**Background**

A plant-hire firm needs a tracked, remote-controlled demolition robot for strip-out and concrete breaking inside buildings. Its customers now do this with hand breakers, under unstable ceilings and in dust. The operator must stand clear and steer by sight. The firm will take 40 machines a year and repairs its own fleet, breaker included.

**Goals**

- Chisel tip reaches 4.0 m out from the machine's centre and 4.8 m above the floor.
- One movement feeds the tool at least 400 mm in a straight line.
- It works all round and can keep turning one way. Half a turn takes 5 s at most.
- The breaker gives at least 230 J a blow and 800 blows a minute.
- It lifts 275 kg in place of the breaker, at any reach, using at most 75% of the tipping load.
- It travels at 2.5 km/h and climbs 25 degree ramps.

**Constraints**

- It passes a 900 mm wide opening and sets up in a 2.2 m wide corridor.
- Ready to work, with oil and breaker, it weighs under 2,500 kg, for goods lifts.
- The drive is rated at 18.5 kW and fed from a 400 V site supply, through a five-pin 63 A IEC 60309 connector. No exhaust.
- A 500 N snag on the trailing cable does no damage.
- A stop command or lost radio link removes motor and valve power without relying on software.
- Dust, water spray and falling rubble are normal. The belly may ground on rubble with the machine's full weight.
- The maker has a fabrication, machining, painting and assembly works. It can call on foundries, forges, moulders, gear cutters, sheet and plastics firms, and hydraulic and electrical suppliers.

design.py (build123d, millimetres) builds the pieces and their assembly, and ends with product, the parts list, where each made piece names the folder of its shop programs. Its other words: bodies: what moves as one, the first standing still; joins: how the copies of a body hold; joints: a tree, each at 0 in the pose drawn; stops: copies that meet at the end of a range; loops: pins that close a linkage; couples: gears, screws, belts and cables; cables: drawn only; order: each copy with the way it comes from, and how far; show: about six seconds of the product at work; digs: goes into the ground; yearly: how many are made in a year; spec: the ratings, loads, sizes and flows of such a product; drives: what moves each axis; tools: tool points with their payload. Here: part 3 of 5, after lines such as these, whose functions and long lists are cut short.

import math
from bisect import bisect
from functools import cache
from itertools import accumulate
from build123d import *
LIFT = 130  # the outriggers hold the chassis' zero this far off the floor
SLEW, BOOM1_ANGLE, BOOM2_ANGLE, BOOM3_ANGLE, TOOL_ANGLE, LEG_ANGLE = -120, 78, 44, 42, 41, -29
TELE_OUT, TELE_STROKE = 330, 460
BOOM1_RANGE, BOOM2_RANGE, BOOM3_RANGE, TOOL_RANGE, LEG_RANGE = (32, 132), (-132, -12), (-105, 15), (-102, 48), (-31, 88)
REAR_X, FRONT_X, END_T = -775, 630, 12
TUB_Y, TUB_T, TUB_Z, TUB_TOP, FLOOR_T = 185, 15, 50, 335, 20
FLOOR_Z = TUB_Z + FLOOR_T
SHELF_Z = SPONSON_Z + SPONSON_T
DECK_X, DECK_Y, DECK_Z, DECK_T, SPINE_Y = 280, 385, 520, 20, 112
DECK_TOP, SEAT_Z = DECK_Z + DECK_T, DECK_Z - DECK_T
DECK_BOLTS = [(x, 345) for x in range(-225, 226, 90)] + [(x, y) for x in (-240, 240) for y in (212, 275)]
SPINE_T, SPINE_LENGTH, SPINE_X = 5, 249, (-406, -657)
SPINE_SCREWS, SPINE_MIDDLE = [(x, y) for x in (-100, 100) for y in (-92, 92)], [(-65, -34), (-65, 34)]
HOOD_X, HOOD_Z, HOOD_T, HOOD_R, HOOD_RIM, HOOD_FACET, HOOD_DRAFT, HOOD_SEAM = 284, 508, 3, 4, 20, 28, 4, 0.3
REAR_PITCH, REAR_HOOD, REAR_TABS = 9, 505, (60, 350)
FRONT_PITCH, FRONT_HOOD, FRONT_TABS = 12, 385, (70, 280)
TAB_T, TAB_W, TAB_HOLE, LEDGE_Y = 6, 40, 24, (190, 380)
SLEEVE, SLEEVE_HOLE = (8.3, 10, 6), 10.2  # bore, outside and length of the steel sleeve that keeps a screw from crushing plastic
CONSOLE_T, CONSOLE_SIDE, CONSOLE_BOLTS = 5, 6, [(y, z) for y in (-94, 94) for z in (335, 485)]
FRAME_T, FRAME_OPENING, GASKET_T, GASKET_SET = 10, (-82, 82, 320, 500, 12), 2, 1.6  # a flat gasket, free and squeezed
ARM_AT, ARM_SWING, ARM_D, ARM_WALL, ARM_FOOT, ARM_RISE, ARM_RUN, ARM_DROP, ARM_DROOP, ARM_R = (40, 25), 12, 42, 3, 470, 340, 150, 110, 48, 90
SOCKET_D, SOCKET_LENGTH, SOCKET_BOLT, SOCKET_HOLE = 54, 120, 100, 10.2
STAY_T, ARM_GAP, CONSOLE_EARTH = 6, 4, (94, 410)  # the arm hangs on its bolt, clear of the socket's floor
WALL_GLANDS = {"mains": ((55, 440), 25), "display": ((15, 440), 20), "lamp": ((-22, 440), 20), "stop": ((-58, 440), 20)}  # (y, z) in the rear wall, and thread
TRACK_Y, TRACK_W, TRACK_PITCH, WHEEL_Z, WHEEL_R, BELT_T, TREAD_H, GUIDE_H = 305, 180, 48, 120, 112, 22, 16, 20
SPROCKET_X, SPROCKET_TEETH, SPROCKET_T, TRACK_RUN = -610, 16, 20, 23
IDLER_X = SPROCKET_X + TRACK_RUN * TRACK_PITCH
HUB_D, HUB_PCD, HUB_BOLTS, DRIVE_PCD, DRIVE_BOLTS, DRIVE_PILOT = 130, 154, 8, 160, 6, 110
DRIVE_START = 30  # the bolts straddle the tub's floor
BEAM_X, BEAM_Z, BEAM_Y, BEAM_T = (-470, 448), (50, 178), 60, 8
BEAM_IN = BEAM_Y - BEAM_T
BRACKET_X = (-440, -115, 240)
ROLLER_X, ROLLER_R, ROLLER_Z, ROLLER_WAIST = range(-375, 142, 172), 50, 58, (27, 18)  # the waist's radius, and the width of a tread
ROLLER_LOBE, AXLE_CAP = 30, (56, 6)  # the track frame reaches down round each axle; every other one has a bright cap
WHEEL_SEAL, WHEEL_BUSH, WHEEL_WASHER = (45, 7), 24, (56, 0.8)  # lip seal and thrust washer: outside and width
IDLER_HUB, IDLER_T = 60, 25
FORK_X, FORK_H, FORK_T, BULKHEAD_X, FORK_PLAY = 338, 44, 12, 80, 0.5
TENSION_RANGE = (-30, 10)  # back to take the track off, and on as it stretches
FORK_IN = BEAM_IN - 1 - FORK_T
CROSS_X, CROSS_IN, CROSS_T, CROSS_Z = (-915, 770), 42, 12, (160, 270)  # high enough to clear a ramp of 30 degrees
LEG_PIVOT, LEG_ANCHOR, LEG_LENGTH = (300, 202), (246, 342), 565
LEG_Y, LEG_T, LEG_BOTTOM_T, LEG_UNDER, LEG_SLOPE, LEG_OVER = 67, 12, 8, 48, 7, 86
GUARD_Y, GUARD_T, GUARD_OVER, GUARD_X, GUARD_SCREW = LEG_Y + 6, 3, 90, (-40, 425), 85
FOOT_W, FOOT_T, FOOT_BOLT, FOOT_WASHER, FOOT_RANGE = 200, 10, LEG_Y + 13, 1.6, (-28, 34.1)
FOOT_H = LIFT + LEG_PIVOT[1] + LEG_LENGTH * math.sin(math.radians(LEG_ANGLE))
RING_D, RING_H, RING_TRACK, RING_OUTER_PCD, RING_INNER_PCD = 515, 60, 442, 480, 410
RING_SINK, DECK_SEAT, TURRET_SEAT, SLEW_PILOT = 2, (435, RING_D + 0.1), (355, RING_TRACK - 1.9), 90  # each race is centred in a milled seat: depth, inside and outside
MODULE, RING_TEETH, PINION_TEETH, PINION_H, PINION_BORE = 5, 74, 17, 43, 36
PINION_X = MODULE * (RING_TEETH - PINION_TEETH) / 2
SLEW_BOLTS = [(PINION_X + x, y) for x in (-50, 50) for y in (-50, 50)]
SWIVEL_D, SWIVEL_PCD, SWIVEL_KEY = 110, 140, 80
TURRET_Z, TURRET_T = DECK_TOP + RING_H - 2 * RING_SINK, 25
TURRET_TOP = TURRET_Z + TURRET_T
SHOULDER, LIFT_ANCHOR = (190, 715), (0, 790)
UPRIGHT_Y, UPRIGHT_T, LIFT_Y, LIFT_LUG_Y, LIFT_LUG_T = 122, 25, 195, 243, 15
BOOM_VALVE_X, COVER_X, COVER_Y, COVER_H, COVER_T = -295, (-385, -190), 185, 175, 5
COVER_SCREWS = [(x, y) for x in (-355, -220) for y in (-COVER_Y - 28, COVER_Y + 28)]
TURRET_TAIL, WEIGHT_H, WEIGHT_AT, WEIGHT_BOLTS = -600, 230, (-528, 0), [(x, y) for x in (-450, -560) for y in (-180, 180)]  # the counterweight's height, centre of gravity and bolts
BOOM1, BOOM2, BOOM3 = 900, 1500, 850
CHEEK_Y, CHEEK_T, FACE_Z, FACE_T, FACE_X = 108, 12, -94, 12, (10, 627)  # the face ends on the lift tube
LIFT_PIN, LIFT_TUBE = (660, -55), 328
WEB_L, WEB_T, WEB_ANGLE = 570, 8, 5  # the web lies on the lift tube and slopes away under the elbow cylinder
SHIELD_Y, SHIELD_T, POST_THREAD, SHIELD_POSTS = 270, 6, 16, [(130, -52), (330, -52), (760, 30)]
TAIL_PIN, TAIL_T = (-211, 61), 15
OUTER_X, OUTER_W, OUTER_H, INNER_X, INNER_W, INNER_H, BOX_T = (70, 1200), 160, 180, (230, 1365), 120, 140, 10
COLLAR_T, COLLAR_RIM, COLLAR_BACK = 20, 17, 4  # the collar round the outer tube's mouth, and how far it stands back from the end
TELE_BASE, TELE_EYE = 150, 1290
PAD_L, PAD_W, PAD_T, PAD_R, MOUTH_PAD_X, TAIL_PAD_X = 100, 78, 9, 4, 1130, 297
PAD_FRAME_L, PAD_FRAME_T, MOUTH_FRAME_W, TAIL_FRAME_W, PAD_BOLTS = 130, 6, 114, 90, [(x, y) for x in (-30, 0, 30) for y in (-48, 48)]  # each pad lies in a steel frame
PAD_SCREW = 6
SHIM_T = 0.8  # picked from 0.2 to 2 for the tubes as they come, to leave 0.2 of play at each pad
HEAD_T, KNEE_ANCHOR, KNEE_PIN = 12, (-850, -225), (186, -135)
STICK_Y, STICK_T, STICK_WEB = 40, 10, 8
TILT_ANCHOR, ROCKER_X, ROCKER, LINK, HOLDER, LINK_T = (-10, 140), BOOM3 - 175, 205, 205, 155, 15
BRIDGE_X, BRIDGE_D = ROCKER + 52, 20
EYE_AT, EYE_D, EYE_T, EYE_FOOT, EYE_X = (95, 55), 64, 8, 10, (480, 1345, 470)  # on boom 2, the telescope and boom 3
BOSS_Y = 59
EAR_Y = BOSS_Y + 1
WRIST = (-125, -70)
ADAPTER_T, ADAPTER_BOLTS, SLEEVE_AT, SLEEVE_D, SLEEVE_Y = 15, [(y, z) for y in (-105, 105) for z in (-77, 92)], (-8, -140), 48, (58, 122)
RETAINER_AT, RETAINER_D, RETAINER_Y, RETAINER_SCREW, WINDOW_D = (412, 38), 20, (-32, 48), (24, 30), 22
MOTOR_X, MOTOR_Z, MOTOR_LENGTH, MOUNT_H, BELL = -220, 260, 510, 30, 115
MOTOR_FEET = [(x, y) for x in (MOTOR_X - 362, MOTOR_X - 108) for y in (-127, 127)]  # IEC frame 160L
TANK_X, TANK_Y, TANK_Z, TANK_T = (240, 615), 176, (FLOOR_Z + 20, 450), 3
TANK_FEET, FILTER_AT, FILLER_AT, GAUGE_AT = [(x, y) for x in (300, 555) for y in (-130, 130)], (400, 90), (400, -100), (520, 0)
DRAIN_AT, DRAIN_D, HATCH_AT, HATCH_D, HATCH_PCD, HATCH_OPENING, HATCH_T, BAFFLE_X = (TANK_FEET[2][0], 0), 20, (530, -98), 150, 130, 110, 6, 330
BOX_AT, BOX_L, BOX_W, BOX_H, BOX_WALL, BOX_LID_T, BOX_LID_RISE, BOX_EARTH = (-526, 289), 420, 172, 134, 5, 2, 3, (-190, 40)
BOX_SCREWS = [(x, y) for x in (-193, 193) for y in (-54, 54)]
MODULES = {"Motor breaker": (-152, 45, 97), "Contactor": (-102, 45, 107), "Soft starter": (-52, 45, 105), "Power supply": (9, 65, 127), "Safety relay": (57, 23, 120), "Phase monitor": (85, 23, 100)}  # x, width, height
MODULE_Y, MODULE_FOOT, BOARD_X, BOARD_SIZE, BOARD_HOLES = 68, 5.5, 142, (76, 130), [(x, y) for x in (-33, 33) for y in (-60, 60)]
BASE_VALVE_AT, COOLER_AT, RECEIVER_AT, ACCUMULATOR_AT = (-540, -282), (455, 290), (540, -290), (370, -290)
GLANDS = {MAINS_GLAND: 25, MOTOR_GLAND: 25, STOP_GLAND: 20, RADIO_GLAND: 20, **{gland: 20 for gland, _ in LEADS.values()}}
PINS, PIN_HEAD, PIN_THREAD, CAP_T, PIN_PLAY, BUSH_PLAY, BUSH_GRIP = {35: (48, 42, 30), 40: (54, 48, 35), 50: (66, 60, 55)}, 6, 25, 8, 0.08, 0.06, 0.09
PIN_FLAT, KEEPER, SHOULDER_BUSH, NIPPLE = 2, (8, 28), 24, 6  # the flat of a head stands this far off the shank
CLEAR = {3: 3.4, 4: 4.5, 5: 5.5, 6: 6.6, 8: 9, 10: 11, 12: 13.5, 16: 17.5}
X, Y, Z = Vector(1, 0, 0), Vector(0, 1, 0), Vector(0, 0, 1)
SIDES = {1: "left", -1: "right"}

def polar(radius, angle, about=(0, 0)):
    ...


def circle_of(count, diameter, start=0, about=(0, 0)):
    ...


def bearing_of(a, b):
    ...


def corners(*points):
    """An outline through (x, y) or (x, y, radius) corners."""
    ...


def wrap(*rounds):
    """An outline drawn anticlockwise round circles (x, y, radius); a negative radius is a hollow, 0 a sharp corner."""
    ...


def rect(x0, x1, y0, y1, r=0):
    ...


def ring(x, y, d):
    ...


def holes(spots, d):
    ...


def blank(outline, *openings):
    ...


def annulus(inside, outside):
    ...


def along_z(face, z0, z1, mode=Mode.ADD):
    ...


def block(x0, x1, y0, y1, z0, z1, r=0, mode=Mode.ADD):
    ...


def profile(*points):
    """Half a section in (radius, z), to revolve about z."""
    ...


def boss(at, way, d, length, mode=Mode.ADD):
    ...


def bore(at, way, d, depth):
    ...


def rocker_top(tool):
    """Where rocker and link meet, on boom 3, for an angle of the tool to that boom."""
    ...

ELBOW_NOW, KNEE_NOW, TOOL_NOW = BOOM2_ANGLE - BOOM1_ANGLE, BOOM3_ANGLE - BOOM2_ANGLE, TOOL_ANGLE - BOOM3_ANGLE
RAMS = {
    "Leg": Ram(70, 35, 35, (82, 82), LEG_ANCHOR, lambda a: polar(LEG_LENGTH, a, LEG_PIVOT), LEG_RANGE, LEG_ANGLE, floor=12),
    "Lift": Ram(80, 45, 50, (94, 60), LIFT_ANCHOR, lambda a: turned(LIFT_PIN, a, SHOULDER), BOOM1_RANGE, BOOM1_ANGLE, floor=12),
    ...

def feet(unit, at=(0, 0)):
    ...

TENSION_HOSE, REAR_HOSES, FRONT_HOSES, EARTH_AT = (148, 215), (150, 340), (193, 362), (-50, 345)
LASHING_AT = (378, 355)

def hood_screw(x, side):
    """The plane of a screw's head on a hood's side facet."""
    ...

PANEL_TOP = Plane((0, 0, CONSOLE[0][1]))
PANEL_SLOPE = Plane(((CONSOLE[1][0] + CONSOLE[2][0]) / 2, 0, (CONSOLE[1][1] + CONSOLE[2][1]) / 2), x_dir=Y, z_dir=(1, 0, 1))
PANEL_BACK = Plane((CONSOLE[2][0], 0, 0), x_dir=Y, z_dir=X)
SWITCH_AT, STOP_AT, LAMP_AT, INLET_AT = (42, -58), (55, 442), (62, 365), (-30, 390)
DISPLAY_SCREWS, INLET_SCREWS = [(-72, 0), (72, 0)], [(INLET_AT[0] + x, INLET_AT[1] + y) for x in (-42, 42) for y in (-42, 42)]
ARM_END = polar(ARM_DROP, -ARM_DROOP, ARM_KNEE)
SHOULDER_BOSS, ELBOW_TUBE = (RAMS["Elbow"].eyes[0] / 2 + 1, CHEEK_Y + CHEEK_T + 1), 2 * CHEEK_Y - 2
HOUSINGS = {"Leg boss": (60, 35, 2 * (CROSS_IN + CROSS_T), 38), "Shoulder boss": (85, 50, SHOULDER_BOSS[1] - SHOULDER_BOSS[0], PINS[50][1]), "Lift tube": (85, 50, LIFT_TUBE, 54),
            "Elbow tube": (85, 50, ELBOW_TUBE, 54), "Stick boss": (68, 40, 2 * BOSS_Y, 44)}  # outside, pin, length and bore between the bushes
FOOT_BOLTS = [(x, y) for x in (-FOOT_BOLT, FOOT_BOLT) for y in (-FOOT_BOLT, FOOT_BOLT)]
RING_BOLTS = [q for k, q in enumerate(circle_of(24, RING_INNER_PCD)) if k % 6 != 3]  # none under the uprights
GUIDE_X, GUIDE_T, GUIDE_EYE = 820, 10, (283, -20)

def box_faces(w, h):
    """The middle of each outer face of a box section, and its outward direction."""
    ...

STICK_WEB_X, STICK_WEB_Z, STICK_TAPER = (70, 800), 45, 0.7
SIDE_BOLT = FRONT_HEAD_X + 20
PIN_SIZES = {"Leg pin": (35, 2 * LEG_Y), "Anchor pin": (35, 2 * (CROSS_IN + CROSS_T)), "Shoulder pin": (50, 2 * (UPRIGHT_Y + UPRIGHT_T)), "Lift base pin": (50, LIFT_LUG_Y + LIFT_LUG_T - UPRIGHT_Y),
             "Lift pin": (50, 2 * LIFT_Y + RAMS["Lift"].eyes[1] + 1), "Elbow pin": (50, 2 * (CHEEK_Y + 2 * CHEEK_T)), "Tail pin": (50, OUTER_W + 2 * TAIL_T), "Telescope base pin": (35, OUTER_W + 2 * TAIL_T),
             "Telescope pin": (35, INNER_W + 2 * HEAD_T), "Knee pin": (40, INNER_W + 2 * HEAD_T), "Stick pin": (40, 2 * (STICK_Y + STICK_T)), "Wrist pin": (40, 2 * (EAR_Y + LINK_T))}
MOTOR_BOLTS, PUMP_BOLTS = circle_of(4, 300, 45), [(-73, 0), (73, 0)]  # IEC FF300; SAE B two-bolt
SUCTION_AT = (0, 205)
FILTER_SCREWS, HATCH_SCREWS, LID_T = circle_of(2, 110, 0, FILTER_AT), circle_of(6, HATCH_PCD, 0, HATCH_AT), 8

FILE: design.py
def make_mains_inlet():  # IEC 60309, five pins, 63 A
    with BuildPart() as p:
        extrude(blank(rect(-52, 52, -52, 52, 8), *holes([(x - INLET_AT[0], y - INLET_AT[1]) for x, y in INLET_SCREWS], CLEAR[5])), 6)
        boss((0, 0, 18), -Z, 84, 90)
        bore((0, 0, 18), -Z, 72, 66)
        for x, y in circle_of(5, 36, 270):
            boss((x, y, -48), Z, 8, 50)
    return p.part


def make_display():
    with BuildPart() as p:
        extrude(blank(rect(-80, 80, -24, 24, 5), *holes(DISPLAY_SCREWS, CLEAR[5])), 6)
        block(-54, 54, -12, 12, -22, 0, 4)
        block(-60, 60, -19, 19, 5, 6, 2, Mode.SUBTRACT)
    return p.part


# ---------------------------------------------------------------- standard parts
HEXAGONS = {6: (10, 4), 8: (13, 5.3, 6.8), 10: (16, 6.4, 8.4), 12: (18, 7.5, 10.8), 16: (24, 10, 14.8)}  # across flats, head, nut
SOCKETS = {3: (5.5, 2.5), 4: (7, 3), 5: (8.5, 4), 6: (10, 5), 8: (13, 6), 10: (16, 8), 12: (18, 10), 16: (24, 14)}  # head, key
BUTTONS = {5: (9.5, 2.75, 3), 6: (10.5, 3.3, 4), 8: (14, 4.4, 5)}  # head, height, key


def hexagon(flats):
    return blank(corners(*circle_of(6, flats / math.cos(math.radians(30)))))


def screw(standard, d, length):
    with BuildPart() as p:
        revolve(profile((0, 0), (0, -length), (d / 2 - 0.5, -length), (d / 2, 0.5 - length), (d / 2, 0)), Axis.Z)
        if standard == "ISO4017":
            extrude(hexagon(HEXAGONS[d][0]), HEXAGONS[d][1])
        elif standard == "ISO4762":
            boss((0, 0, 0), Z, SOCKETS[d][0], d)
            along_z(hexagon(SOCKETS[d][1]), 0.45 * d, d, Mode.SUBTRACT)
        elif standard == "ISO7380":
            head, high, key = BUTTONS[d]
            revolve(profile((0, 0), (head / 2, 0), (head / 2, 0.2 * high), (0.4 * head, 0.6 * high), (0.22 * head, high), (0, high)), Axis.Z)
            along_z(hexagon(key), 0.3 * high, high, Mode.SUBTRACT)
        else:
            revolve(profile((0, 0), (0, -0.62 * d), (d / 2, -0.62 * d), (1.12 * d, 0)), Axis.Z)
            along_z(hexagon(d / 2), -0.39 * d, 0, Mode.SUBTRACT)
    return p.part


def nut(d):  # ISO 7040, with a nylon insert
    flats, _, high = HEXAGONS[d]
    with BuildPart() as p:
        extrude(hexagon(flats), high)
        with Locations((0, 0, high)):
            Cone(0.47 * flats, 0.4 * flats, 0.3 * d, align=(Align.CENTER, Align.CENTER, Align.MIN))
        bore((0, 0, 0), Z, d, 2 * high)
    return p.part


def make_large_sleeve():  # z = 0 is under the screw's head
    with BuildPart() as p:
        extrude(annulus(*SLEEVE[:2]), -SLEEVE[2])
    return p.part


LUG_T, LUG_REACH, LOCK_WASHER_T = 1.5, 26, 0.8


def make_earth_lug():
    with BuildPart() as p:
        extrude(blank(wrap((0, 0, 7.5), (14, 0, 3)), ring(0, 0, 8.4)), LUG_T)
        boss((13, 0, 4), X, 7, LUG_REACH - 13)
    return p.part


def make_lock_washer():
    with BuildPart() as p:
        extrude(blank(ring(0, 0, 15), ring(0, 0, 8.4)), LOCK_WASHER_T)
    return p.part


def make_foot_washer():  # ISO 7089 M8
    with BuildPart() as p:
        extrude(blank(ring(0, 0, 16), ring(0, 0, 8.4)), FOOT_WASHER)
    return p.part


def make_side_bolt():
    return screw("ISO4762", 16, SIDE_BOLT)


def make_standoff():
    with BuildPart() as p:
        extrude(blank(ring(0, 0, 4.2), ring(0, 0, 3)), 12)
    return p.part


def make_retainer():  # ISO 8735: its thread takes a puller
    r, length = RETAINER_D / 2, RETAINER_Y[1] - RETAINER_Y[0]
    with BuildPart() as p:
        revolve(profile((0, 0), (r - 2, 0), (r, 2), (r, length - 2), (r - 2, length), (0, length)), Axis.Z)
        bore((0, 0, length), -Z, 10, 18)
    return p.part


# ---------------------------------------------------------------- frames of the links
def link(frame, at, angle):
    """The frame of a link that is pinned at (x, z) and raised by the angle."""
    return frame * Pos(at[0], 0, at[1]) * Rot(0, -angle, 0)


CHASSIS = Pos(0, 0, LIFT)
TURRET = CHASSIS * Rot(0, 0, SLEW)
B1 = link(TURRET, SHOULDER, BOOM1_ANGLE)
B2 = link(B1, (BOOM1, 0), ELBOW_NOW)
SLIDE = B2 * Pos(TELE_OUT, 0, 0)
B3 = link(SLIDE, (BOOM2, 0), KNEE_NOW)
HOLD = link(B3, (BOOM3, 0), TOOL_NOW)
TOOL = HOLD * Pos(-WRIST[0], 0, -WRIST[1])
CONSOLE_FRAME = CHASSIS * Pos(REAR_X - END_T - GASKET_SET, 0, 0) * Rot(0, 0, 180)
REAR_HOOD_FRAME = CHASSIS * Pos(-HOOD_X, 0, HOOD_Z) * Rot(0, 0, 180) * Rot(0, REAR_PITCH, 0)
FRONT_HOOD_FRAME = CHASSIS * Pos(HOOD_X, 0, HOOD_Z) * Rot(0, FRONT_PITCH, 0)
POWER = CHASSIS * Pos(MOTOR_X, 0, MOTOR_Z)
BOX = CHASSIS * Pos(*BOX_AT, SHELF_Z)
CORNERS = {f"{end} {SIDES[side]}": (CHASSIS * Pos(x, 0, 0) * Rot(0, 0, 90 * side), x, side) for end, x in zip(("rear", "front"), CROSS_X) for side in SIDES}
HERE, DOWN = Location(), Rot(180, 0, 0)


def upright(y):
    """Stands a plate that is drawn in (x, z); its thickness runs from y toward -y."""
    return Plane.XZ.offset(-y).location


def cheek(side, inside, t):
    return upright(inside + t if side > 0 else -inside)


def crosswise(x):
    """Stands a plate that is drawn in (y, z); its thickness runs from x toward +x."""
    return Plane.YZ.offset(x).location


def axial(at, y, side=1):
    """Lays a round piece across the link at (x, z); it runs from y toward that side."""
    return Pos(at[0], y, at[1]) * Rot(-90 * side, 0, 0)


def facing(at, way):
    return Plane(at, z_dir=way).location


def point(frame, *at):
    return [round(v, 3) for v in (frame * Pos(*at)).position]


def direction(frame, way):
    return [round(v, 6) for v in (frame * Pos(way)).position - frame.position]


# ---------------------------------------------------------------- assembly: each call places copies and is a step of the order
places, bodies, joins, joints, loops, couples, stops, drives, order = {}, {"chassis": []}, [], [], [], [], [], [], []
benches, bench_of, fasteners = [order], {}, {"Foot washer": "ISO7089 M8", "Earth stud": "ISO4017 M8x12", "Box stud": "ISO4017 M8x20"}


def copies(piece, body, frame, *spots):
    names = []
    for spot in spots:
        places.setdefault(piece, []).append(frame * spot)
        names.append(f"{piece}-{len(places[piece])}")
    bodies.setdefault(body, []).extend(names)
    return names


def place_of(name):
    piece, number = name.rsplit("-", 1)
    return places[piece][int(number) - 1]


def step(names, frame, way, travel=0):
    bench_of.update(dict.fromkeys(names, benches[-1]))
    if isinstance(way, list):
        benches[-1].append({"put": names, "path": [direction(frame, move) for move in way]})
    else:
        benches[-1].append({"put": names, "from": direction(frame, way.normalized()), "travel": travel} if benches[-1] else {"put": names})


def fit(piece, body, frame, spots, way=Z, travel=60, weld=(), press=()):
    names = copies(piece, body, frame, *(spots if isinstance(spots, list) else [spots]))
    step(names, frame, way, travel)
    joins.extend([a, b, kind] for kind, others in (("weld", weld), ("press", press)) for a in names for b in others)
    return names


class Bench:
    """What is built aside and then put in as one."""

    def __init__(self, name, frame, way, travel=0):
        self.name, self.move = name, (frame, way, travel)

    def __enter__(self):
        benches.append([])

    def __exit__(self, *_):
        steps = benches.pop()
        benches[-1].append({"group": self.name, "steps": steps})
        first = all("group" in s for s in benches[-1])
        benches[-1].append({"put": ["@" + self.name]}) if first else step(["@" + self.name], *self.move)


def screws(standard, d, length, body, frame, spots, way=None):
    # A screw without lock nut or lock washer is set with thread-locking compound, which is not listed as a join
    kind = {"ISO4017": "Bolt", "ISO4762": "Cap screw", "ISO7380": "Button screw", "ISO10642": "Countersunk screw"}[standard]
    piece = f"{kind} M{d}x{length}"
    fasteners[piece] = f"{standard} M{d}x{length}"
    return fit(piece, body, frame, spots, way or Vector(direction(spots[0], Z)), length + 4)


def nuts(d, body, frame, spots, way=None):
    fasteners[f"Nut M{d}"] = f"ISO7040 M{d}"
    return fit(f"Nut M{d}", body, frame, spots, way or Vector(direction(spots[0], Z)), 22)


def earthed(stud, frame, out=None):
    """A serrated washer that bites through the paint, a lug and a stud of its own; gives the end of the wire."""
    for piece, z in (("Lock washer", 0), ("Earth lug", LOCK_WASHER_T), (stud, LOCK_WASHER_T + LUG_T)):
        fit(piece, C, frame, Pos(0, 0, z), out or Z, 20)
    return frame * Pos(LUG_REACH, 0, LOCK_WASHER_T + 4)


def greased(housings, body):
    for name in housings:
        outside, _, length, _ = HOUSINGS[name.rsplit("-", 1)[0]]
        fit("Grease nipple", body, place_of(name), facing((outside / 2, 0, length / 2), X), X, 12)


def lined(eye, body):
    fit("Eye grommet", body, place_of(eye[0]), Pos(*EYE_AT, EYE_T), Z, 14, press=eye)


def pinned(piece, body, frame, at, ear, side=1, y=0):
    """A pin from that side, and its cap and screw from the other. Its keeper is welded to the ear under its head when that ear is put in."""
    d, grip = PIN_SIZES[piece]
    if ear:
        head = frame * axial(at, y + side * grip / 2, side)
        plate = min((name for name in bodies[body] if name.startswith(ear + "-")), key=lambda name: abs((place_of(name).inverse() * head).position.Z))
        keeper, steps = copies("Keeper", body, head, Pos(-d / 2 - PIN_FLAT - 0.4, 0, 0)), bench_of[plate]
        steps.insert(1 + next(k for k, s in enumerate(steps) if plate in s.get("put", ())), {"put": keeper, "from": direction(head, Z), "travel": 10})
        joins.append([keeper[0], plate, "weld"])
    fit(piece, body, frame, axial(at, y + side * grip / 2, side), Y * side, grip + 4)
    fit({35: "Small cap", 40: "Middle cap", 50: "Large cap"}[d], body, frame, axial(at, y - side * grip / 2, -side), Y * -side, 12)
    screws("ISO10642", 10, 30, body, frame, [axial(at, y - side * (grip / 2 + CAP_T), -side)])

def bushed(into, d, body, frame, at, end):
    for side in SIDES:
        fit({35: "Small bush", 40: "Middle bush", 50: "Large bush"}[d], body, frame, axial(at, side * end, -side), Y * side, PINS[d][2] + 4, press=into)


def hinge(name, on, moves, frame, at=(0, 0), span=None, now=0, **more):
    joints.append({"name": name, "type": "hinge", "on": on, "moves": moves, "at": point(frame, at[0], 0, at[1]), "axis": direction(frame, -Y), **more})
    if span:
        joints[-1]["range"] = [round(v - now, 2) for v in span]


def slide(name, on, moves, frame, span, **more):
    joints.append({"name": name, "type": "slide", "on": on, "moves": moves, "at": point(frame, 0, 0, 0), "axis": direction(frame, X), "range": [round(v, 2) for v in span], **more})


def ram_frame(kind, frame, y=0):
    ram = RAMS[kind]
    return link(frame * Pos(0, y, 0), ram.anchor, ram.angle(ram.now))


def cylinder(kind, name, on, to, frame, way, travel, y=0):
    """Puts a cylinder between two links, with its swivel, its stroke and the pin that closes the loop."""
    ram, base = RAMS[kind], ram_frame(kind, frame, y)
    length = ram.length(ram.now)
    pair = copies(f"{kind} barrel", f"{name} barrel", base, HERE) + copies(f"{kind} rod", f"{name} rod", base, Pos(length, 0, 0))
    step(pair, base, way, travel)
    angles = [ram.angle(ram.span[0] + (ram.span[1] - ram.span[0]) * k / 40) for k in range(41)]
    angles = [(a - ram.angle(ram.now) + 180) % 360 - 180 for a in angles]
    hinge(f"{name} swivel", on, f"{name} barrel", base, span=(min(angles), max(angles)))
    slide(f"{name} stroke", f"{name} barrel", f"{name} rod", base, (ram.closed - length, ram.closed + ram.stroke - length))
    stops.extend({"joint": f"{name} stroke", "at": end, "between": pair} for end in joints[-1]["range"])
    loops.append({"between": [f"{name} rod", to], "at": point(base, length, 0, 0), "axis": direction(base, -Y)})
    return pair


def drive(joint, by, rated, peak, speed, brake=True):
    drives.append({"joint": joint, "by": by, "rated": round(rated), "peak": round(peak), "speed": speed, "brake": brake})


def ram_drive(joint, kind, pair, speed, pulls=False, count=1):
    """Rated as the joint stands, at the working pressure on the side that lifts; the relief valves open 10% higher."""
    ram = RAMS[kind]
    torque = count * ram.torque(ram.pull if pulls else ram.push)
    drive(joint, pair, torque, 1.1 * torque, speed)  # the brake is the load-holding valve


# The chassis is one weldment.
C = "chassis"
floor = fit("Tub floor", C, CHASSIS, Pos(0, 0, TUB_Z))
walls = {s: fit("Tub wall", C, CHASSIS, cheek(s, TUB_Y, TUB_T), Y * s, weld=floor) for s in SIDES}
ends = [fit("Rear wall", C, CHASSIS, crosswise(REAR_X - END_T), -X, weld=floor + walls[1] + walls[-1]), fit("Front wall", C, CHASSIS, crosswise(FRONT_X), X, weld=floor + walls[1] + walls[-1])]
for s, hand in SIDES.items():
    track = CHASSIS * Pos(0, s * TRACK_Y, 0)
    brackets = fit("Track bracket", C, CHASSIS, [Pos(x, 0, 0) * Rot(0, 0, 90 - 90 * s) * crosswise(-10) for x in BRACKET_X], Y * s, weld=walls[s])
    with Bench(f"{hand} track frame", track, Y * s, 160):
        top = fit("Beam top", C, track, Pos(0, 0, BEAM_Z[1] - BEAM_T))
        bulkhead = fit("Track bulkhead", C, track, crosswise(BULKHEAD_X), -Z, weld=top)
        beam = {k: fit("Beam side", C, track, cheek(k, BEAM_IN, BEAM_T), Y * k, weld=top + bulkhead) for k in SIDES}
        for k, y in ((-1, -BEAM_IN), (1, BEAM_IN - 12)):
            fit("Fork guide", C, track, [Pos(0, y, WHEEL_Z + z) for z in (-FORK_H / 2 - FORK_PLAY - 8, FORK_H / 2 + FORK_PLAY)], X, 160, weld=beam[k])
    joins.extend([b, beam[-s][0], "weld"] for b in brackets)
    shelf = fit(f"{hand.title()} sponson", C, CHASSIS, HERE, Y * s, 220, weld=walls[s] + ends[0] + ends[1])
    seat = fit("Deck seat", C, CHASSIS, Rot(0, 0, 90 - 90 * s) * Pos(0, 0, SEAT_Z), weld=walls[s] + shelf)
    fit("Hood ledge", C, CHASSIS, [Pos(x, (s - 1) * sum(LEDGE_Y) / 2, HOOD_Z - 7) for x in (0, -2 * DECK_X - 16)], weld=seat)
    for frame, tabs, turn in ((REAR_HOOD_FRAME, REAR_TABS, -s), (FRONT_HOOD_FRAME, FRONT_TABS, s)):
        fit("Hood tab", C, frame, [Pos(x, 0, 0) * Rot(0, 0, 90 - 90 * turn) for x in tabs], Z, 80, weld=shelf)
for end, wall, x, out in zip(("rear", "front"), ends, CROSS_X, (-1, 1)):
    frame = CHASSIS * Pos(x, 0, 0) * Rot(0, 0, -90 * out)
    stays = fit("Cross stay", C, CHASSIS * Pos(x - out * (CROSS_IN + CROSS_T), 0, 0) * Rot(0, 0, 90 + 90 * out), [cheek(s, TUB_Y + TUB_T - 20, 20) for s in SIDES], X * -1, weld=wall)
    outward = CHASSIS * Pos(FRONT_X + END_T if out > 0 else REAR_X - END_T, 0, LASHING_AT[1]) * Rot(0, 0, 90 - 90 * out)
    fit("Lashing eye", C, outward, [cheek(s, LASHING_AT[0] - END_T / 2, END_T) for s in SIDES], X, weld=wall)
    with Bench(f"{end} cross frame", frame, Y):
        inner = fit("Cross plate", C, frame, cheek(-1, CROSS_IN, CROSS_T))
        strips = fit("Cross strip", C, frame, [Pos(0, 0, CROSS_Z[0] + 8), Pos(0, 0, CROSS_Z[1] - CROSS_T - 8)], Y, weld=inner)
        outer = fit("Cross plate", C, frame, cheek(1, CROSS_IN, CROSS_T), Y, weld=strips)
        bosses = fit("Leg boss", C, frame, [axial((s * LEG_PIVOT[0], LEG_PIVOT[1]), -CROSS_IN - CROSS_T) * Rot(0, 0, 90) for s in SIDES], Y, 110, weld=inner + outer)
    order[-1]["travel"] = 60
    joins.extend([stay, inner[0], "weld"] for stay in stays)
for s in SIDES:
    fit("Rear grommet", C, CHASSIS, facing((REAR_X - END_T, s * REAR_HOSES[0], REAR_HOSES[1]), -X), -X, 18, press=ends[0])
    fit("Front grommet", C, CHASSIS, facing((FRONT_X + END_T, s * FRONT_HOSES[0], FRONT_HOSES[1]), X), X, 18, press=ends[1])
    fit("Wall grommet", C, CHASSIS, axial(TENSION_HOSE, s * (TUB_Y + TUB_T), s), Y * s, 20, press=walls[s])

# Outriggers. A leg takes 15.4 kN at its foot at the working pressure.
for corner, (frame, x, s) in CORNERS.items():
    leg, inward = f"{corner} leg", s * (1 if x > 0 else -1)
    own = [f"Leg boss-{k + 1}" for k, at in enumerate(places["Leg boss"]) if math.dist((at * Pos(0, 0, CROSS_IN + CROSS_T)).position, point(frame, LEG_PIVOT[0], 0, LEG_PIVOT[1])) < 1]
    bushed(own, 35, C, frame, LEG_PIVOT, CROSS_IN + CROSS_T)
    greased(own, C)
    pair = cylinder("Leg", leg, C, leg, frame, Z, 150)
    pinned("Anchor pin", C, frame, LEG_ANCHOR, "Cross plate", -inward)
    limb = link(frame, LEG_PIVOT, LEG_ANGLE)
    with Bench(leg, limb, X, 620):
        bottom = fit("Leg bottom", leg, limb, Pos(0, 0, -LEG_UNDER))
        channel = [fit("Leg side", leg, limb, cheek(k, LEG_Y - LEG_T, LEG_T), Y * k, weld=bottom)[0] for k in SIDES]
        fit("Leg top", leg, link(limb, (LEG_LENGTH, 0), -LEG_SLOPE), Pos(0, 0, LEG_OVER - 6), weld=channel)
    pinned("Leg pin", leg, limb, (0, 0), "Leg side", inward)
    sole = link(limb, (LEG_LENGTH, 0), -LEG_ANGLE)
    with Bench(f"{corner} foot", sole, X, 160):
        plate = fit("Foot plate", f"{corner} foot", sole, Pos(0, 0, FOOT_T - FOOT_H))
        fit("Foot lug", f"{corner} foot", sole, [cheek(k, CROSS_IN, CROSS_T) for k in SIDES], weld=plate)
        fit("Foot sole", f"{corner} foot", sole, Pos(0, 0, -FOOT_H), -Z)
        fit("Foot washer", f"{corner} foot", sole, [Pos(*q, 2 * FOOT_T - FOOT_H) for q in FOOT_BOLTS], Z, 6)
        screws("ISO4017", 8, 20, f"{corner} foot", sole, [Pos(*q, 2 * FOOT_T + FOOT_WASHER - FOOT_H) for q in FOOT_BOLTS])
    pinned("Leg pin", leg, limb, (LEG_LENGTH, 0), "Leg side", inward)
    fit("Leg guard", f"{leg} barrel", ram_frame("Leg", frame), HERE, Z, 130)
    screws("ISO4762", 12, 20, f"{leg} barrel", ram_frame("Leg", frame), [Pos(GUARD_SCREW, 0, GUARD_OVER + GUARD_T)])
    hinge(leg, C, leg, limb, span=LEG_RANGE, now=LEG_ANGLE)
    hinge(f"{corner} foot", leg, f"{corner} foot", sole, span=FOOT_RANGE, after={leg: -LEG_ANGLE}, holds_by="load")  # it swings once the leg has lifted it
    stops.extend({"joint": f"{corner} foot", "at": end, "between": plate + channel[:1]} for end in FOOT_RANGE)
    ram_drive(leg, "Leg", pair, 28)

# Running gear. Rollers and idlers are packed with grease and sealed for life.
for s, hand in SIDES.items():
    track, fork = CHASSIS * Pos(0, s * TRACK_Y, 0), f"{hand} fork"
    push = track * Pos(BULKHEAD_X + 12, 0, WHEEL_Z)
    pair = copies("Tensioner barrel", C, push, HERE) + copies("Tensioner rod", fork, push, HERE)
    step(pair, track, -Z, 120)
    screws("ISO4762", 12, 30, C, track, [facing((BULKHEAD_X, 0, WHEEL_Z), -X)])
    with Bench(fork, track, X, 115):
        yoke = fit("Fork yoke", fork, track * Pos(0, 0, WHEEL_Z), crosswise(FORK_X))
        fit("Fork bar", fork, track * Pos(0, 0, WHEEL_Z), [cheek(k, FORK_IN, FORK_T) for k in SIDES], weld=yoke)
    screws("ISO4762", 12, 30, fork, track, [facing((FORK_X + FORK_T, 0, WHEEL_Z), X)])
    slide(f"{hand} tensioner", C, fork, push, TENSION_RANGE)
    stops.extend({"joint": f"{hand} tensioner", "at": end, "between": pair} for end in TENSION_RANGE)
    drive(f"{hand} tensioner", pair, 15000, 15000, 10)  # 40 mm bore at 120 bar from a reducing valve, twice the track's pull; its brake is a check valve
    wheels = [("Idler hub", f"{hand} idler", fork, (IDLER_X, WHEEL_Z), FORK_IN, FORK_IN + FORK_T, 120)] + [("Roller", f"{hand} roller {k + 1}", C, (x, ROLLER_Z), BEAM_IN, BEAM_Y, 140 + 10 * (k % 2)) for k, x in enumerate(ROLLER_X)]
    for piece, body, on, at, inside, outside, bolt in wheels:
        with Bench(body, track, -Z, 220):
            wheel = fit(piece, body, track, axial(at, 1 - inside))
            if on == fork:
                fit("Idler", body, track, axial(at, -IDLER_T / 2), Y, weld=wheel)
            for k in SIDES:
                fit("Wheel bush", body, track, axial(at, k * (inside - 1.5 - WHEEL_SEAL[1]), -k), Y * k, 36, press=wheel)
                fit("Wheel seal", body, track, axial(at, k * (inside - 1.5), -k), Y * k, 10, press=wheel)
            fit(f"{piece.split()[0]} axle", on, track, axial(at, -inside), Y, 2 * inside + 4)
            for k in SIDES:
                fit("Thrust washer", on, track, axial(at, k * inside, -k), Y * k, 5)
        capped = AXLE_CAP[1] * (bolt > 140)
        if capped:
            fit("Axle cap", on, track, axial(at, s * outside, s), Y * s, 40)
        screws("ISO4017", 12, bolt, on, track, [axial(at, s * (outside + capped), s)])
        nuts(12, on, track, [axial(at, -s * outside, -s)], [Y * -s * (bolt - 2 * outside - capped + 0.3), Z * -160])
        hinge(body, on, body, track, at)
    at, hub = (SPROCKET_X, WHEEL_Z), f"{hand} sprocket"
    pair = copies("Travel motor", C, CHASSIS, axial(at, s * (TUB_Y + TUB_T), s) * Rot(0, 0, DRIVE_START)) + copies("Travel hub", hub, track, axial(at, -s * SPROCKET_T / 2, s))
    step(pair, track, Y * s, 220)
    for under, out in ((False, Z * 480), (True, Z * -60)):
        screws("ISO4762", 12, 30, C, CHASSIS, [axial(q, s * TUB_Y, -s) for q in circle_of(DRIVE_BOLTS, DRIVE_PCD, DRIVE_START, at) if (q[1] < TUB_Z) == under], [Y * -s * 70, out])
    sprocket = fit("Sprocket", hub, track, axial(at, -s * SPROCKET_T / 2, s), Y * s, 110)
    screws("ISO4762", 10, 35, hub, track, [axial(q, s * SPROCKET_T / 2, s) for q in circle_of(HUB_BOLTS, HUB_PCD, 0, at)])
    belt = copies("Track", C, track, Pos(SPROCKET_X, 0, WHEEL_Z))
    order.append({"put": belt, "in_place": "wound"})  # it is endless, and is levered on with the idler drawn back and 42 mm of room over it
    hinge(f"{hand} track", C, hub, track, at)
    couples.append({"follows": f"{hand} idler", "drive": f"{hand} track", "between": [f"Idler-{len(places['Idler'])}", sprocket[0]], "belt": belt[0]})  # the track runs round with the teeth in its pockets, and turns the rollers too
    drive(f"{hand} track", pair, 900, 1100, 365)  # 2.8 km/h on a pitch radius of 122 mm

# Console with the cable arm
chassis_earth = earthed("Earth stud", CHASSIS * Plane((REAR_X - END_T, *EARTH_AT), x_dir=Y, z_dir=-X).location)
for (y, z), d in WALL_GLANDS.values():
    fit({25: "Large gland", 20: "Small gland"}[d], C, CHASSIS, facing((REAR_X, y, z), X), X, 15)
fit("Console gasket", C, CHASSIS, crosswise(REAR_X - END_T - GASKET_T), -X, 10)
with Bench("console", CONSOLE_FRAME, X, 160):
    panel = fit("Console panel", C, CONSOLE_FRAME, HERE)
    console_sides = [fit("Console side", C, CONSOLE_FRAME, cheek(s, SPINE_Y - CONSOLE_SIDE, CONSOLE_SIDE), Y * s, weld=panel)[0] for s in SIDES]
    arm = CONSOLE_FRAME * Pos(*ARM_AT, ARM_FOOT) * Rot(0, 0, ARM_SWING)
    stay = fit("Socket stay", C, CONSOLE_FRAME, Pos(0, 0, ARM_FOOT - STAY_T), -X, 90, weld=console_sides[:1])
    fit("Arm socket", C, arm, HERE, Z, 130, weld=panel + stay)
    fit("Console frame", C, CONSOLE_FRAME, crosswise(0), -X, 20, weld=panel + console_sides)
    console_earth = earthed("Earth stud", CONSOLE_FRAME * Plane((FRAME_T, *CONSOLE_EARTH), x_dir=-Z, z_dir=X).location, [Z * 15, Y * -60, Z * -80])
    for piece, plane, at in (("Main switch", PANEL_TOP, SWITCH_AT), ("Stop button", PANEL_BACK, STOP_AT), ("Warning lamp", PANEL_BACK, LAMP_AT)):
        fit(piece, C, CONSOLE_FRAME * plane.location, Pos(*at), Z, 55)
        fit("Ring nut", C, CONSOLE_FRAME * plane.location, Pos(*at, -CONSOLE_T) * DOWN, -Z, 50)
    for piece, plane, at, out in (("Switch block", PANEL_TOP, SWITCH_AT, [Z * -35, Y * 8, X * -120]), ("Stop block", PANEL_BACK, STOP_AT, [Z * -160])):
        fit(piece, C, CONSOLE_FRAME * plane.location, Pos(*at), out)
    for piece, plane, at, spots in (("Display", PANEL_SLOPE, (0, 0), DISPLAY_SCREWS), ("Mains inlet", PANEL_BACK, INLET_AT, INLET_SCREWS)):
        fit(piece, C, CONSOLE_FRAME * plane.location, Pos(*at), Z, 80)
        screws("ISO7380", 5, 12, C, CONSOLE_FRAME * plane.location, [Pos(*q, 6) for q in spots])
screws("ISO4017", 10, 25, C, CHASSIS, [facing((REAR_X, *q), X) for q in CONSOLE_BOLTS])
cable_arm = fit("Cable arm", C, arm, HERE, Z, 130)
fit("Arm plug", C, link(arm, ARM_END, -ARM_DROOP), facing((0, 0, 0), X), X, 20, press=cable_arm)
screws("ISO4017", 10, 70, C, arm, [axial((0, SOCKET_BOLT), SOCKET_D / 2)])
nuts(10, C, arm, [axial((0, SOCKET_BOLT), -SOCKET_D / 2, -1)])
screws("ISO4017", 8, 16, C, arm, [facing((ARM_D / 2 + 16, 0, SOCKET_BOLT), X)])  # pinches the arm in its socket

# Motor, pump and tank
with Bench("power unit", CHASSIS, Z, 480):
    pair = copies("Motor", C, POWER, HERE) + copies("Motor rotor", "rotor", POWER, HERE)
    step(pair, POWER, Z)
    fit("Coupling", "rotor", POWER, HERE, X, 60, press=pair[1:])  # a transition fit; the key carries the torque
    fit("Bell housing", C, POWER, HERE, X, 120)
    screws("ISO4017", 16, 55, C, POWER, [facing((15, *q), X) for q in MOTOR_BOLTS])
    for q in MOTOR_BOLTS:
        nuts(16, C, POWER, [facing((-18, *q), -X)], [X * -24, Vector(0, *q)])
    step(copies("Pump", C, POWER, Pos(BELL, 0, 0)) + copies("Pump shaft", "rotor", POWER, Pos(BELL, 0, 0)), POWER, X, 50)
    screws("ISO4762", 12, 35, C, POWER, [facing((BELL + 14, *q), X) for q in PUMP_BOLTS])
    fit("Motor mount", C, CHASSIS, [Pos(*q, FLOOR_Z) for q in MOTOR_FEET], -Z, 40)
    for s in SIDES:
        nuts(12, C, CHASSIS, [Pos(x, y, FLOOR_Z + MOUNT_H + 18) for x, y in MOTOR_FEET if y * s > 0], [Z * 17, Y * s * 80])
screws("ISO4017", 12, 35, C, CHASSIS, [Pos(*q, TUB_Z) * DOWN for q in MOTOR_FEET])
joints.append({"name": "pump", "type": "hinge", "on": C, "moves": "rotor", "at": point(POWER, 0, 0, 0), "axis": [1, 0, 0]})
drive("pump", pair, 120, 300, 8820, False)  # 18.5 kW at 1470 rpm
for unit, at in (("Base valve", BASE_VALVE_AT), ("Oil cooler", COOLER_AT), ("Receiver", RECEIVER_AT), ("Accumulator", ACCUMULATOR_AT)):
    fit(unit, C, CHASSIS, Pos(*at, SHELF_Z), [Z * 32, Y * -math.copysign(45, at[1]), Z * 220])
    screws("ISO4762", 8, 20, C, CHASSIS, [Pos(*q, SHELF_Z + 10) for q in feet(unit, at)], [Z * 260])
LID_TOP = TANK_Z[1] + LID_T
with Bench("tank", CHASSIS, Z, 480):
    shell = fit("Tank shell", C, CHASSIS, HERE)
    tank_front = fit("Tank front", C, CHASSIS, crosswise(TANK_X[1] - TANK_T), X, weld=shell)
    tank_sides = [fit("Tank side", C, CHASSIS, cheek(s, TANK_Y - TANK_T, TANK_T), Y * s, weld=shell + tank_front)[0] for s in SIDES]
    fit("Tank baffle", C, CHASSIS, crosswise(BAFFLE_X), Z, 370, weld=shell + tank_sides[:1])
    for piece, (x, _) in zip(("Tank foot", "Drain foot"), TANK_FEET[::2]):
        fit(piece, C, CHASSIS, Pos(x, 0, FLOOR_Z), -Z, weld=shell)
    fit("Drain plug", C, CHASSIS, Pos(*DRAIN_AT, FLOOR_Z) * DOWN, -Z, 20)
    fit("Suction stub", C, CHASSIS, facing((TANK_X[0] + 5, *SUCTION_AT), -X), -X, weld=shell)
    fit("Tank lid", C, CHASSIS, Pos(0, 0, TANK_Z[1]), weld=shell + tank_front + tank_sides)
    fit("Return filter", C, CHASSIS, Pos(*FILTER_AT, LID_TOP), Z, 240)
    screws("ISO4762", 8, 20, C, CHASSIS, [Pos(*q, LID_TOP + 10) for q in FILTER_SCREWS])
    fit("Hatch gasket", C, CHASSIS, Pos(0, 0, LID_TOP), Z, 20)
    fit("Tank hatch", C, CHASSIS, Pos(0, 0, LID_TOP + GASKET_SET), Z, 20)
    screws("ISO4762", 6, 16, C, CHASSIS, [Pos(*q, LID_TOP + GASKET_SET + HATCH_T) for q in HATCH_SCREWS])
    fit("Filler breather", C, CHASSIS, Pos(*FILLER_AT, LID_TOP), Z, 20)
    fit("Oil gauge", C, CHASSIS, Pos(*GAUGE_AT, LID_TOP), Z, 230)
screws("ISO4017", 12, 35, C, CHASSIS, [Pos(*q, TUB_Z) * DOWN for q in TANK_FEET])

# Electrics
with Bench("electrics", BOX, [Z * 16, Y * -40, Z * 220]):
    tray = fit("Electrics box", C, BOX, HERE)
    for s in SIDES:
        fit("Box end", C, BOX, crosswise(s * (BOX_L - BOX_WALL) / 2 - BOX_WALL / 2), X * s, weld=tray)
    box_earth = earthed("Box stud", BOX * Plane((BOX_EARTH[0], BOX_WALL - BOX_W / 2, BOX_EARTH[1]), x_dir=Z, z_dir=Y).location, [Z * 30, X * 100])
    nuts(8, C, BOX, [axial(BOX_EARTH, -BOX_W / 2, -1)])
    fit("Standoff", C, BOX, [Pos(BOARD_X + x, y, 0) for x, y in BOARD_HOLES], -Z, 16, press=tray)
    for size, d in (("Large", 25), ("Small", 20)):
        spots = [at for at in GLANDS if GLANDS[at] == d]
        fit(f"{size} gland", C, BOX, [axial(at, -BOX_W / 2, -1) for at in spots], -Y, 15)
        fit(f"{size} gland nut", C, BOX, [axial(at, BOX_WALL - BOX_W / 2) for at in spots], Y, 12)
    for name, (x, *_) in MODULES.items():
        fit(name, C, BOX, Pos(x, 0, BOX_WALL), Z, BOX_H)
        screws("ISO4762", 4, 10, C, BOX, [Pos(x, s * MODULE_Y, BOX_WALL + MODULE_FOOT) for s in SIDES])
    fit("Controller board", C, BOX, Pos(BOARD_X, 0, 12), Z, BOX_H)
    screws("ISO4762", 3, 8, C, BOX, [Pos(BOARD_X + x, y, 13.6) for x, y in BOARD_HOLES])
screws("ISO4762", 6, 12, C, BOX, [Pos(*q, BOX_WALL) for q in BOX_SCREWS], [Z * (BOX_H + 20)])
joins.append([fit("Lid gasket", C, BOX, Pos(0, 0, BOX_H), [Z * 2, Y * -45, Z * 120])[0], tray[0], "glue"])
fit("Electrics lid", C, BOX, Pos(0, 0, BOX_H), [Z * 11, Y * -45, Z * 120])
for s in SIDES:
    screws("ISO7380", 5, 8, C, BOX, [facing((s * (BOX_L / 2 + 2), 0, BOX_H - 18), X * s)])

# Deck, hoods, slew ring and turret
PINION_Z, RING_Z = DECK_TOP + 3, DECK_TOP - RING_SINK
with Bench("deck", CHASSIS, Z, 320):
    fit("Deck", C, CHASSIS, Pos(0, 0, DECK_Z))
    slew_drive = copies("Slew motor", C, CHASSIS, Pos(PINION_X, 0, DECK_Z)) + copies("Slew shaft", "slew pinion", CHASSIS, Pos(PINION_X, 0, DECK_Z))
    step(slew_drive, CHASSIS, -Z, 75)
    screws("ISO4762", 12, 30, C, CHASSIS, [Pos(*q, DECK_Z - 15) * DOWN for q in SLEW_BOLTS])
    fit("Slew pinion", "slew pinion", CHASSIS, Pos(PINION_X, 0, PINION_Z))
    fit("Small cap", "slew pinion", CHASSIS, Pos(PINION_X, 0, PINION_Z + PINION_H), Z, 12)
    screws("ISO10642", 10, 30, "slew pinion", CHASSIS, [Pos(PINION_X, 0, PINION_Z + PINION_H + CAP_T)])
    step(copies("Swivel housing", C, CHASSIS, Pos(0, 0, DECK_TOP)) + copies("Swivel spindle", "turret", TURRET, Pos(0, 0, DECK_TOP)), CHASSIS, Z, 200)
    screws("ISO4762", 10, 30, C, CHASSIS, [Pos(*q, DECK_TOP + 12) for q in circle_of(4, SWIVEL_PCD, 45)])
screws("ISO4017", 16, 40, C, CHASSIS, [Pos(x, s * y, DECK_TOP) for x, y in DECK_BOLTS for s in SIDES])
for piece, frame, tabs, hands in (("Left hood", REAR_HOOD_FRAME, REAR_TABS, [-1]), ("Right hood", REAR_HOOD_FRAME, REAR_TABS, [1]), ("Front hood", FRONT_HOOD_FRAME, FRONT_TABS, SIDES)):
    fit(piece, C, frame, HERE, Vector(0.05, 0, 1), 80)
    for s in hands:
        screws("ISO7380", 6, 12, C, frame, [hood_screw(x, s).location for x in tabs])
for piece, x, spots in (("Front spine cover", SPINE_X[0], SPINE_SCREWS + SPINE_MIDDLE), ("Rear spine cover", SPINE_X[1], SPINE_SCREWS)):
    fit(piece, C, CHASSIS, Pos(x, 0, DECK_TOP), Z, 20)
    screws("ISO7380", 6, 16, C, CHASSIS, [Pos(x + u, v, DECK_TOP + SPINE_T) for u, v in spots])
step(copies("Slew outer race", C, CHASSIS, Pos(0, 0, RING_Z)) + copies("Slew inner race", "turret", TURRET, Pos(0, 0, RING_Z)), CHASSIS, Z, 130)
screws("ISO4762", 12, 55, C, CHASSIS, [Pos(*q, RING_Z + 37) for q in circle_of(20, RING_OUTER_PCD, 9)])
with Bench("turret", TURRET, Z, 80):
    base = fit("Turret base", "turret", TURRET, Pos(0, 0, TURRET_Z))
    fit("Turret upright", "turret", TURRET, [cheek(s, UPRIGHT_Y, UPRIGHT_T) for s in SIDES], weld=base)
    fit("Lift lug", "turret", TURRET, [cheek(s, LIFT_LUG_Y, LIFT_LUG_T) for s in SIDES], weld=base)
    fit("Counterweight", "turret", TURRET, Pos(0, 0, TURRET_TOP))
    screws("ISO4017", 16, 55, "turret", TURRET, [Pos(*q, TURRET_Z) * DOWN for q in WEIGHT_BOLTS])
screws("ISO4762", 12, 45, "turret", TURRET, [Pos(*q, TURRET_TOP) for q in RING_BOLTS])
joints.append({"name": "slew", "type": "hinge", "on": C, "moves": "turret", "at": point(CHASSIS, 0, 0, TURRET_Z), "axis": [0, 0, 1]})
joints.append({"name": "slew pinion", "type": "hinge", "on": C, "moves": "slew pinion", "at": point(CHASSIS, PINION_X, 0, PINION_Z), "axis": [0, 0, 1]})
couples.append({"follows": "slew pinion", "drive": "slew", "ratio": RING_TEETH / PINION_TEETH, "between": ["Slew pinion-1", "Slew inner race-1"]})
drive("slew", slew_drive, 3500, 4200, 42)  # 400 cm3 at 150 bar gives 810 N m at the pinion; one turn in 8.5 s
fit("Boom valve", "turret", TURRET, Pos(BOOM_VALVE_X, 0, TURRET_TOP))
screws("ISO4762", 8, 25, "turret", TURRET, [Pos(*q, TURRET_TOP + 10) for q in feet("Boom valve", (BOOM_VALVE_X, 0))])
with Bench("valve cover", TURRET, Z, 130):
    hat = fit("Valve cover", "turret", TURRET, Pos(0, 0, TURRET_TOP))
    fit("Cover back", "turret", TURRET * Pos(0, 0, TURRET_TOP), crosswise(COVER_X[0]), -X, weld=hat)
screws("ISO7380", 8, 20, "turret", TURRET, [Pos(*q, TURRET_TOP + COVER_T) for q in COVER_SCREWS])

# Boom 1
with Bench("boom 1", B1, X, 160):
    face = fit("Shoulder face", "boom 1", B1, Pos(0, 0, FACE_Z))
    cheeks = {s: fit("Shoulder cheek", "boom 1", B1, cheek(s, CHEEK_Y, CHEEK_T), Y * s, weld=face) for s in SIDES}
    cross_tube = fit("Lift tube", "boom 1", B1, axial(LIFT_PIN, -LIFT_TUBE / 2) * Rot(0, 0, 15), Y, LIFT_TUBE, weld=cheeks[1] + cheeks[-1] + face)
    fit("Shoulder web", "boom 1", link(B1, LIFT_PIN, WEB_ANGLE), Pos(0, 0, HOUSINGS["Lift tube"][0] / 2), Z, 160, weld=cheeks[1] + cheeks[-1] + cross_tube)
    foot_bosses = {s: fit("Shoulder boss", "boom 1", B1, axial((0, 0), s * SHOULDER_BOSS[0], s) * Rot(0, 0, 180), Y * s, 60, weld=cheeks[s]) for s in SIDES}
    for s in SIDES:
        fit("Elbow doubler", "boom 1", B1 * Pos(BOOM1, 0, 0), cheek(s, CHEEK_Y + CHEEK_T, CHEEK_T), Y * s, weld=cheeks[s])
        fit("Shield post", "boom 1", B1, [axial(q, s * (CHEEK_Y + CHEEK_T), s) for q in SHIELD_POSTS], Y * s, weld=cheeks[s])
    fit("Hose guide", "boom 1", B1 * Pos(GUIDE_X, 0, 0) * Rot(0, 0, 180), crosswise(-GUIDE_T / 2), Y, weld=cheeks[-1])
    for s in SIDES:
        for y, way in zip(SHOULDER_BOSS, (-s, s)):
            fit("Shoulder bush", "boom 1", B1, axial((0, 0), s * y, -way), Y * way, SHOULDER_BUSH + 4, press=foot_bosses[s])
    bushed(cross_tube, 50, "boom 1", B1, LIFT_PIN, LIFT_TUBE / 2)
    greased(foot_bosses[1] + foot_bosses[-1] + cross_tube, "boom 1")
elbow_ram = cylinder("Elbow", "elbow", "boom 1", "boom 2", B1, Z, 200)
pinned("Shoulder pin", "turret", TURRET, SHOULDER, "Turret upright")
for s, hand in SIDES.items():
    lift_ram = cylinder("Lift", f"{hand} lift", "turret", "boom 1", TURRET, Z, 150, s * LIFT_Y)
    pinned("Lift base pin", "turret", TURRET, LIFT_ANCHOR, "Lift lug", s, s * (UPRIGHT_Y + LIFT_LUG_Y + LIFT_LUG_T) / 2)
pinned("Lift pin", "boom 1", B1, LIFT_PIN, None)  # it floats: both the tube and the rod eyes are bushed
hinge("boom 1", "turret", "boom 1", B1, span=BOOM1_RANGE, now=BOOM1_ANGLE)
ram_drive("boom 1", "Lift", lift_ram, 20, True, 2)  # both lift cylinders work together; one is named


# Boom 2 with its telescope
def pad_places(w, h, x, way):
    return [Plane(middle + X * x, x_dir=X, z_dir=out * way).location for middle, out in box_faces(w, h)]


def top_eye(x, h):
    return Plane((x, -10, h / 2), x_dir=-Y, z_dir=-X).location


with Bench("boom 2", B1, X, 420):
    with Bench("outer tube", B2, Z):
        outer = fit("Outer tube", "boom 2", B2, HERE)
        fit("Mouth collar", "boom 2", B2, crosswise(OUTER_X[1] - COLLAR_BACK - COLLAR_T), X, weld=outer)
        eye = fit("Hose eye", "boom 2", B2, top_eye(EYE_X[0], OUTER_H), weld=outer)
        tails = {s: fit("Tail plate", "boom 2", B2, cheek(s, OUTER_W / 2, TAIL_T), Y * s, weld=outer) for s in SIDES}
        for s in SIDES:
            fit("Tail spacer", "boom 2", B2, axial(TAIL_PIN, s * OUTER_W / 2, -s), -X, 110, weld=tails[s])
        elbow_tube = fit("Elbow tube", "boom 2", B2, axial((0, 0), -ELBOW_TUBE / 2) * Rot(0, 0, -90), Y, ELBOW_TUBE, weld=tails[1] + tails[-1])
        bushed(elbow_tube, 50, "boom 2", B2, (0, 0), ELBOW_TUBE / 2)
        greased(elbow_tube, "boom 2")
        lined(eye, "boom 2")
    with Bench("inner tube", B2, X, OUTER_X[1]):
        inner = fit("Inner tube", "telescope", SLIDE, HERE)
        for s in SIDES:
            fit("Head cheek", "telescope", SLIDE * Pos(BOOM2, 0, 0), cheek(s, INNER_W / 2, HEAD_T), Y * s, weld=inner)
        lined(fit("Hose eye", "telescope", SLIDE, top_eye(EYE_X[1], INNER_H), weld=inner), "telescope")
        for spot in pad_places(INNER_W, INNER_H, TAIL_PAD_X, 1):
            fit("Tail frame", "telescope", SLIDE * spot, HERE, Z, 20, weld=inner)
            fit("Pad shim", "telescope", SLIDE * spot, HERE, Z, 20)
            fit("Slide pad", "telescope", SLIDE * spot, Pos(0, 0, SHIM_T), Z, 20)
        tele_ram = copies("Telescope barrel", "boom 2", B2, Pos(TELE_BASE, 0, 0)) + copies("Telescope rod", "telescope", SLIDE, Pos(TELE_EYE, 0, 0))
        step(tele_ram, B2, -X, 1150)
        pinned("Telescope pin", "telescope", SLIDE, (TELE_EYE, 0), "Head cheek")
    pinned("Telescope base pin", "boom 2", B2, (TELE_BASE, 0), "Tail plate")
    for k, spot in enumerate(pad_places(OUTER_W - 2 * BOX_T, OUTER_H - 2 * BOX_T, MOUTH_PAD_X, -1)):
        with Bench(f"mouth pad {k + 1}", B2 * spot, [X * 140, Z * -220]):
            for piece, z in (("Mouth frame", 0), ("Pad shim", 0), ("Slide pad", SHIM_T)):
                fit(piece, "boom 2", B2 * spot, Pos(0, 0, z), Z, 20)
        screws("ISO4017", PAD_SCREW, BOX_T + PAD_FRAME_T, "boom 2", B2 * spot, [Pos(*q, -BOX_T) * DOWN for q in PAD_BOLTS])
pinned("Elbow pin", "boom 1", B1, (BOOM1, 0), "Elbow doubler")
pinned("Tail pin", "boom 2", B2, TAIL_PIN, "Tail plate")
hinge("boom 2", "boom 1", "boom 2", B2, span=BOOM2_RANGE, now=ELBOW_NOW)
ram_drive("boom 2", "Elbow", elbow_ram, 20, True)
slide("telescope", "boom 2", "telescope", B2, (-TELE_OUT, TELE_STROKE - TELE_OUT))
stops.extend({"joint": "telescope", "at": end, "between": tele_ram} for end in joints[-1]["range"])

drive("telescope", tele_ram, RAMS["Telescope"].push, 1.1 * RAMS["Telescope"].push, 150)  # the brake is the load-holding valve

# Boom 3 and the tool linkage
knee_ram = cylinder("Knee", "knee", "telescope", "boom 3", SLIDE, -Z, 200)
pinned("Knee pin", "telescope", SLIDE, RAMS["Knee"].anchor, "Head cheek")
with Bench("boom 3", B2, X, 260):
    first = fit("Stick side", "boom 3", B3, cheek(-1, STICK_Y, STICK_T))
    webs = fit("Stick web", "boom 3", B3, [Rot(90 - 90 * s, 0, 0) * Rot(0, STICK_TAPER, 0) * Pos(0, 0, STICK_WEB_Z) for s in SIDES], Y, weld=first)
    second = fit("Stick side", "boom 3", B3, cheek(1, STICK_Y, STICK_T), Y, weld=webs)
    eye = fit("Hose eye", "boom 3", B3, Plane((EYE_X[2], -STICK_Y - STICK_T, EYE_FOOT), x_dir=Z, z_dir=X).location, -Y, weld=first)
    pivots = [(0, 0), (ROCKER_X, 0), (BOOM3, 0)]
    for at, tube_copy in zip(pivots, fit("Stick boss", "boom 3", B3, [axial(q, -BOSS_Y) * Rot(0, 0, 180 - 90 * k) for k, q in enumerate(pivots)], Y, 125, weld=first + second)):
        bushed([tube_copy], 40, "boom 3", B3, at, BOSS_Y)
        greased([tube_copy], "boom 3")
    lined(eye, "boom 3")
pinned("Knee pin", "telescope", SLIDE, (BOOM2, 0), "Head cheek")
pinned("Stick pin", "boom 3", B3, KNEE_PIN, "Stick side")
hinge("boom 3", "telescope", "boom 3", B3, span=BOOM3_RANGE, now=KNEE_NOW)
ram_drive("boom 3", "Knee", knee_ram, 28)


def rocker_angle(tool):
    return bearing_of((ROCKER_X, 0), rocker_top(tool))


def link_angle(tool):
    return bearing_of(rocker_top(tool), polar(HOLDER, tool + 90, (BOOM3, 0)))


ROCK, DOG = link(B3, (ROCKER_X, 0), rocker_angle(TOOL_NOW)), link(B3, rocker_top(TOOL_NOW), link_angle(TOOL_NOW))
tilt_ram = cylinder("Tilt", "tilt", "boom 3", "rocker", B3, Z, 120)
pinned("Stick pin", "boom 3", B3, TILT_ANCHOR, "Stick side")
with Bench("link", B3, Z, 150):
    link_boss = fit("Stick boss", "link", DOG, axial((LINK, 0), -BOSS_Y) * Rot(0, 0, -90))
    for s in SIDES:
        link_plate = fit("Link plate", "link", DOG, cheek(s, BOSS_Y - LINK_T, LINK_T), Y * s, 30, weld=link_boss)
    for k, s in enumerate(SIDES):
        fit("Link bush", "link", DOG, axial((0, 0), s * BOSS_Y, -s), Y * s, 20, press=[f"Link plate-{k + 1}"])
    bushed(link_boss, 40, "link", DOG, (LINK, 0), BOSS_Y)
    greased(link_boss, "link")
with Bench("rocker", ROCK, X, 300):
    bridge = fit("Rocker bridge", "rocker", ROCK, axial((BRIDGE_X, 0), -EAR_Y - LINK_T))
    for s in SIDES:
        fit("Rocker", "rocker", ROCK, cheek(s, EAR_Y, LINK_T), Y * s, 20, weld=bridge)
pinned("Wrist pin", "rocker", ROCK, (0, 0), "Rocker")
pinned("Wrist pin", "rocker", ROCK, (ROCKER, 0), "Rocker")
with Bench("tool holder", TOOL, X, 120):
    adapter = fit("Adapter plate", "tool", TOOL, crosswise(-ADAPTER_T))
    fit("Holder ear", "tool", HOLD, [cheek(s, EAR_Y, LINK_T) for s in SIDES], -X, weld=adapter)
    fit("Adapter sleeve", "tool", TOOL, [axial(SLEEVE_AT, s * SLEEVE_Y[0], s) for s in SIDES], -Z, weld=adapter)
pinned("Wrist pin", "tool", HOLD, (0, 0), "Holder ear")
pinned("Wrist pin", "tool", HOLD, (0, HOLDER), "Holder ear")
hinge("tool tilt", "boom 3", "tool", HOLD, span=TOOL_RANGE, now=TOOL_NOW)
tilts = [TOOL_RANGE[0] + k for k in range(TOOL_RANGE[1] - TOOL_RANGE[0] + 1)]
hinge("rocker", "boom 3", "rocker", ROCK, span=[rocker_angle(a) for a in TOOL_RANGE], now=rocker_angle(TOOL_NOW))
folds = [link_angle(a) - rocker_angle(a) for a in tilts]
hinge("link", "rocker", "link", DOG, span=(min(folds), max(folds)), now=link_angle(TOOL_NOW) - rocker_angle(TOOL_NOW))
loops.append({"between": ["link", "tool"], "at": point(DOG, LINK, 0, 0), "axis": direction(DOG, -Y)})
ram_drive("tool tilt", "Tilt", tilt_ram, 50, True)

# Breaker. Oil at 130 bar always stands in the pressure groove and lifts the piston against nitrogen that is filled to 22 bar. After 35 mm the front land
# uncovers the pilot groove, and the spool turns the oil onto the larger rear face; oil from the accumulator and the gas throw the piston at the chisel.
# 6 mm before the blow its waist vents the pilot groove, and the spool goes back. 260 J at 11 m/s, and 28 L/min at 900 blows a minute.
# A drain groove lies before each seal, so neither sees the working pressure.
# Its section of the boom valve passes 30 L/min at most and relieves at 170 bar, which guards the accumulator when a blank blow shuts the pressure groove.
CELL = TOOL * crosswise(0)


def folded_in(names):
    """Seals are stretched over or folded into their grooves."""
    benches[-1].append({"put": names, "in_place": "opened"})
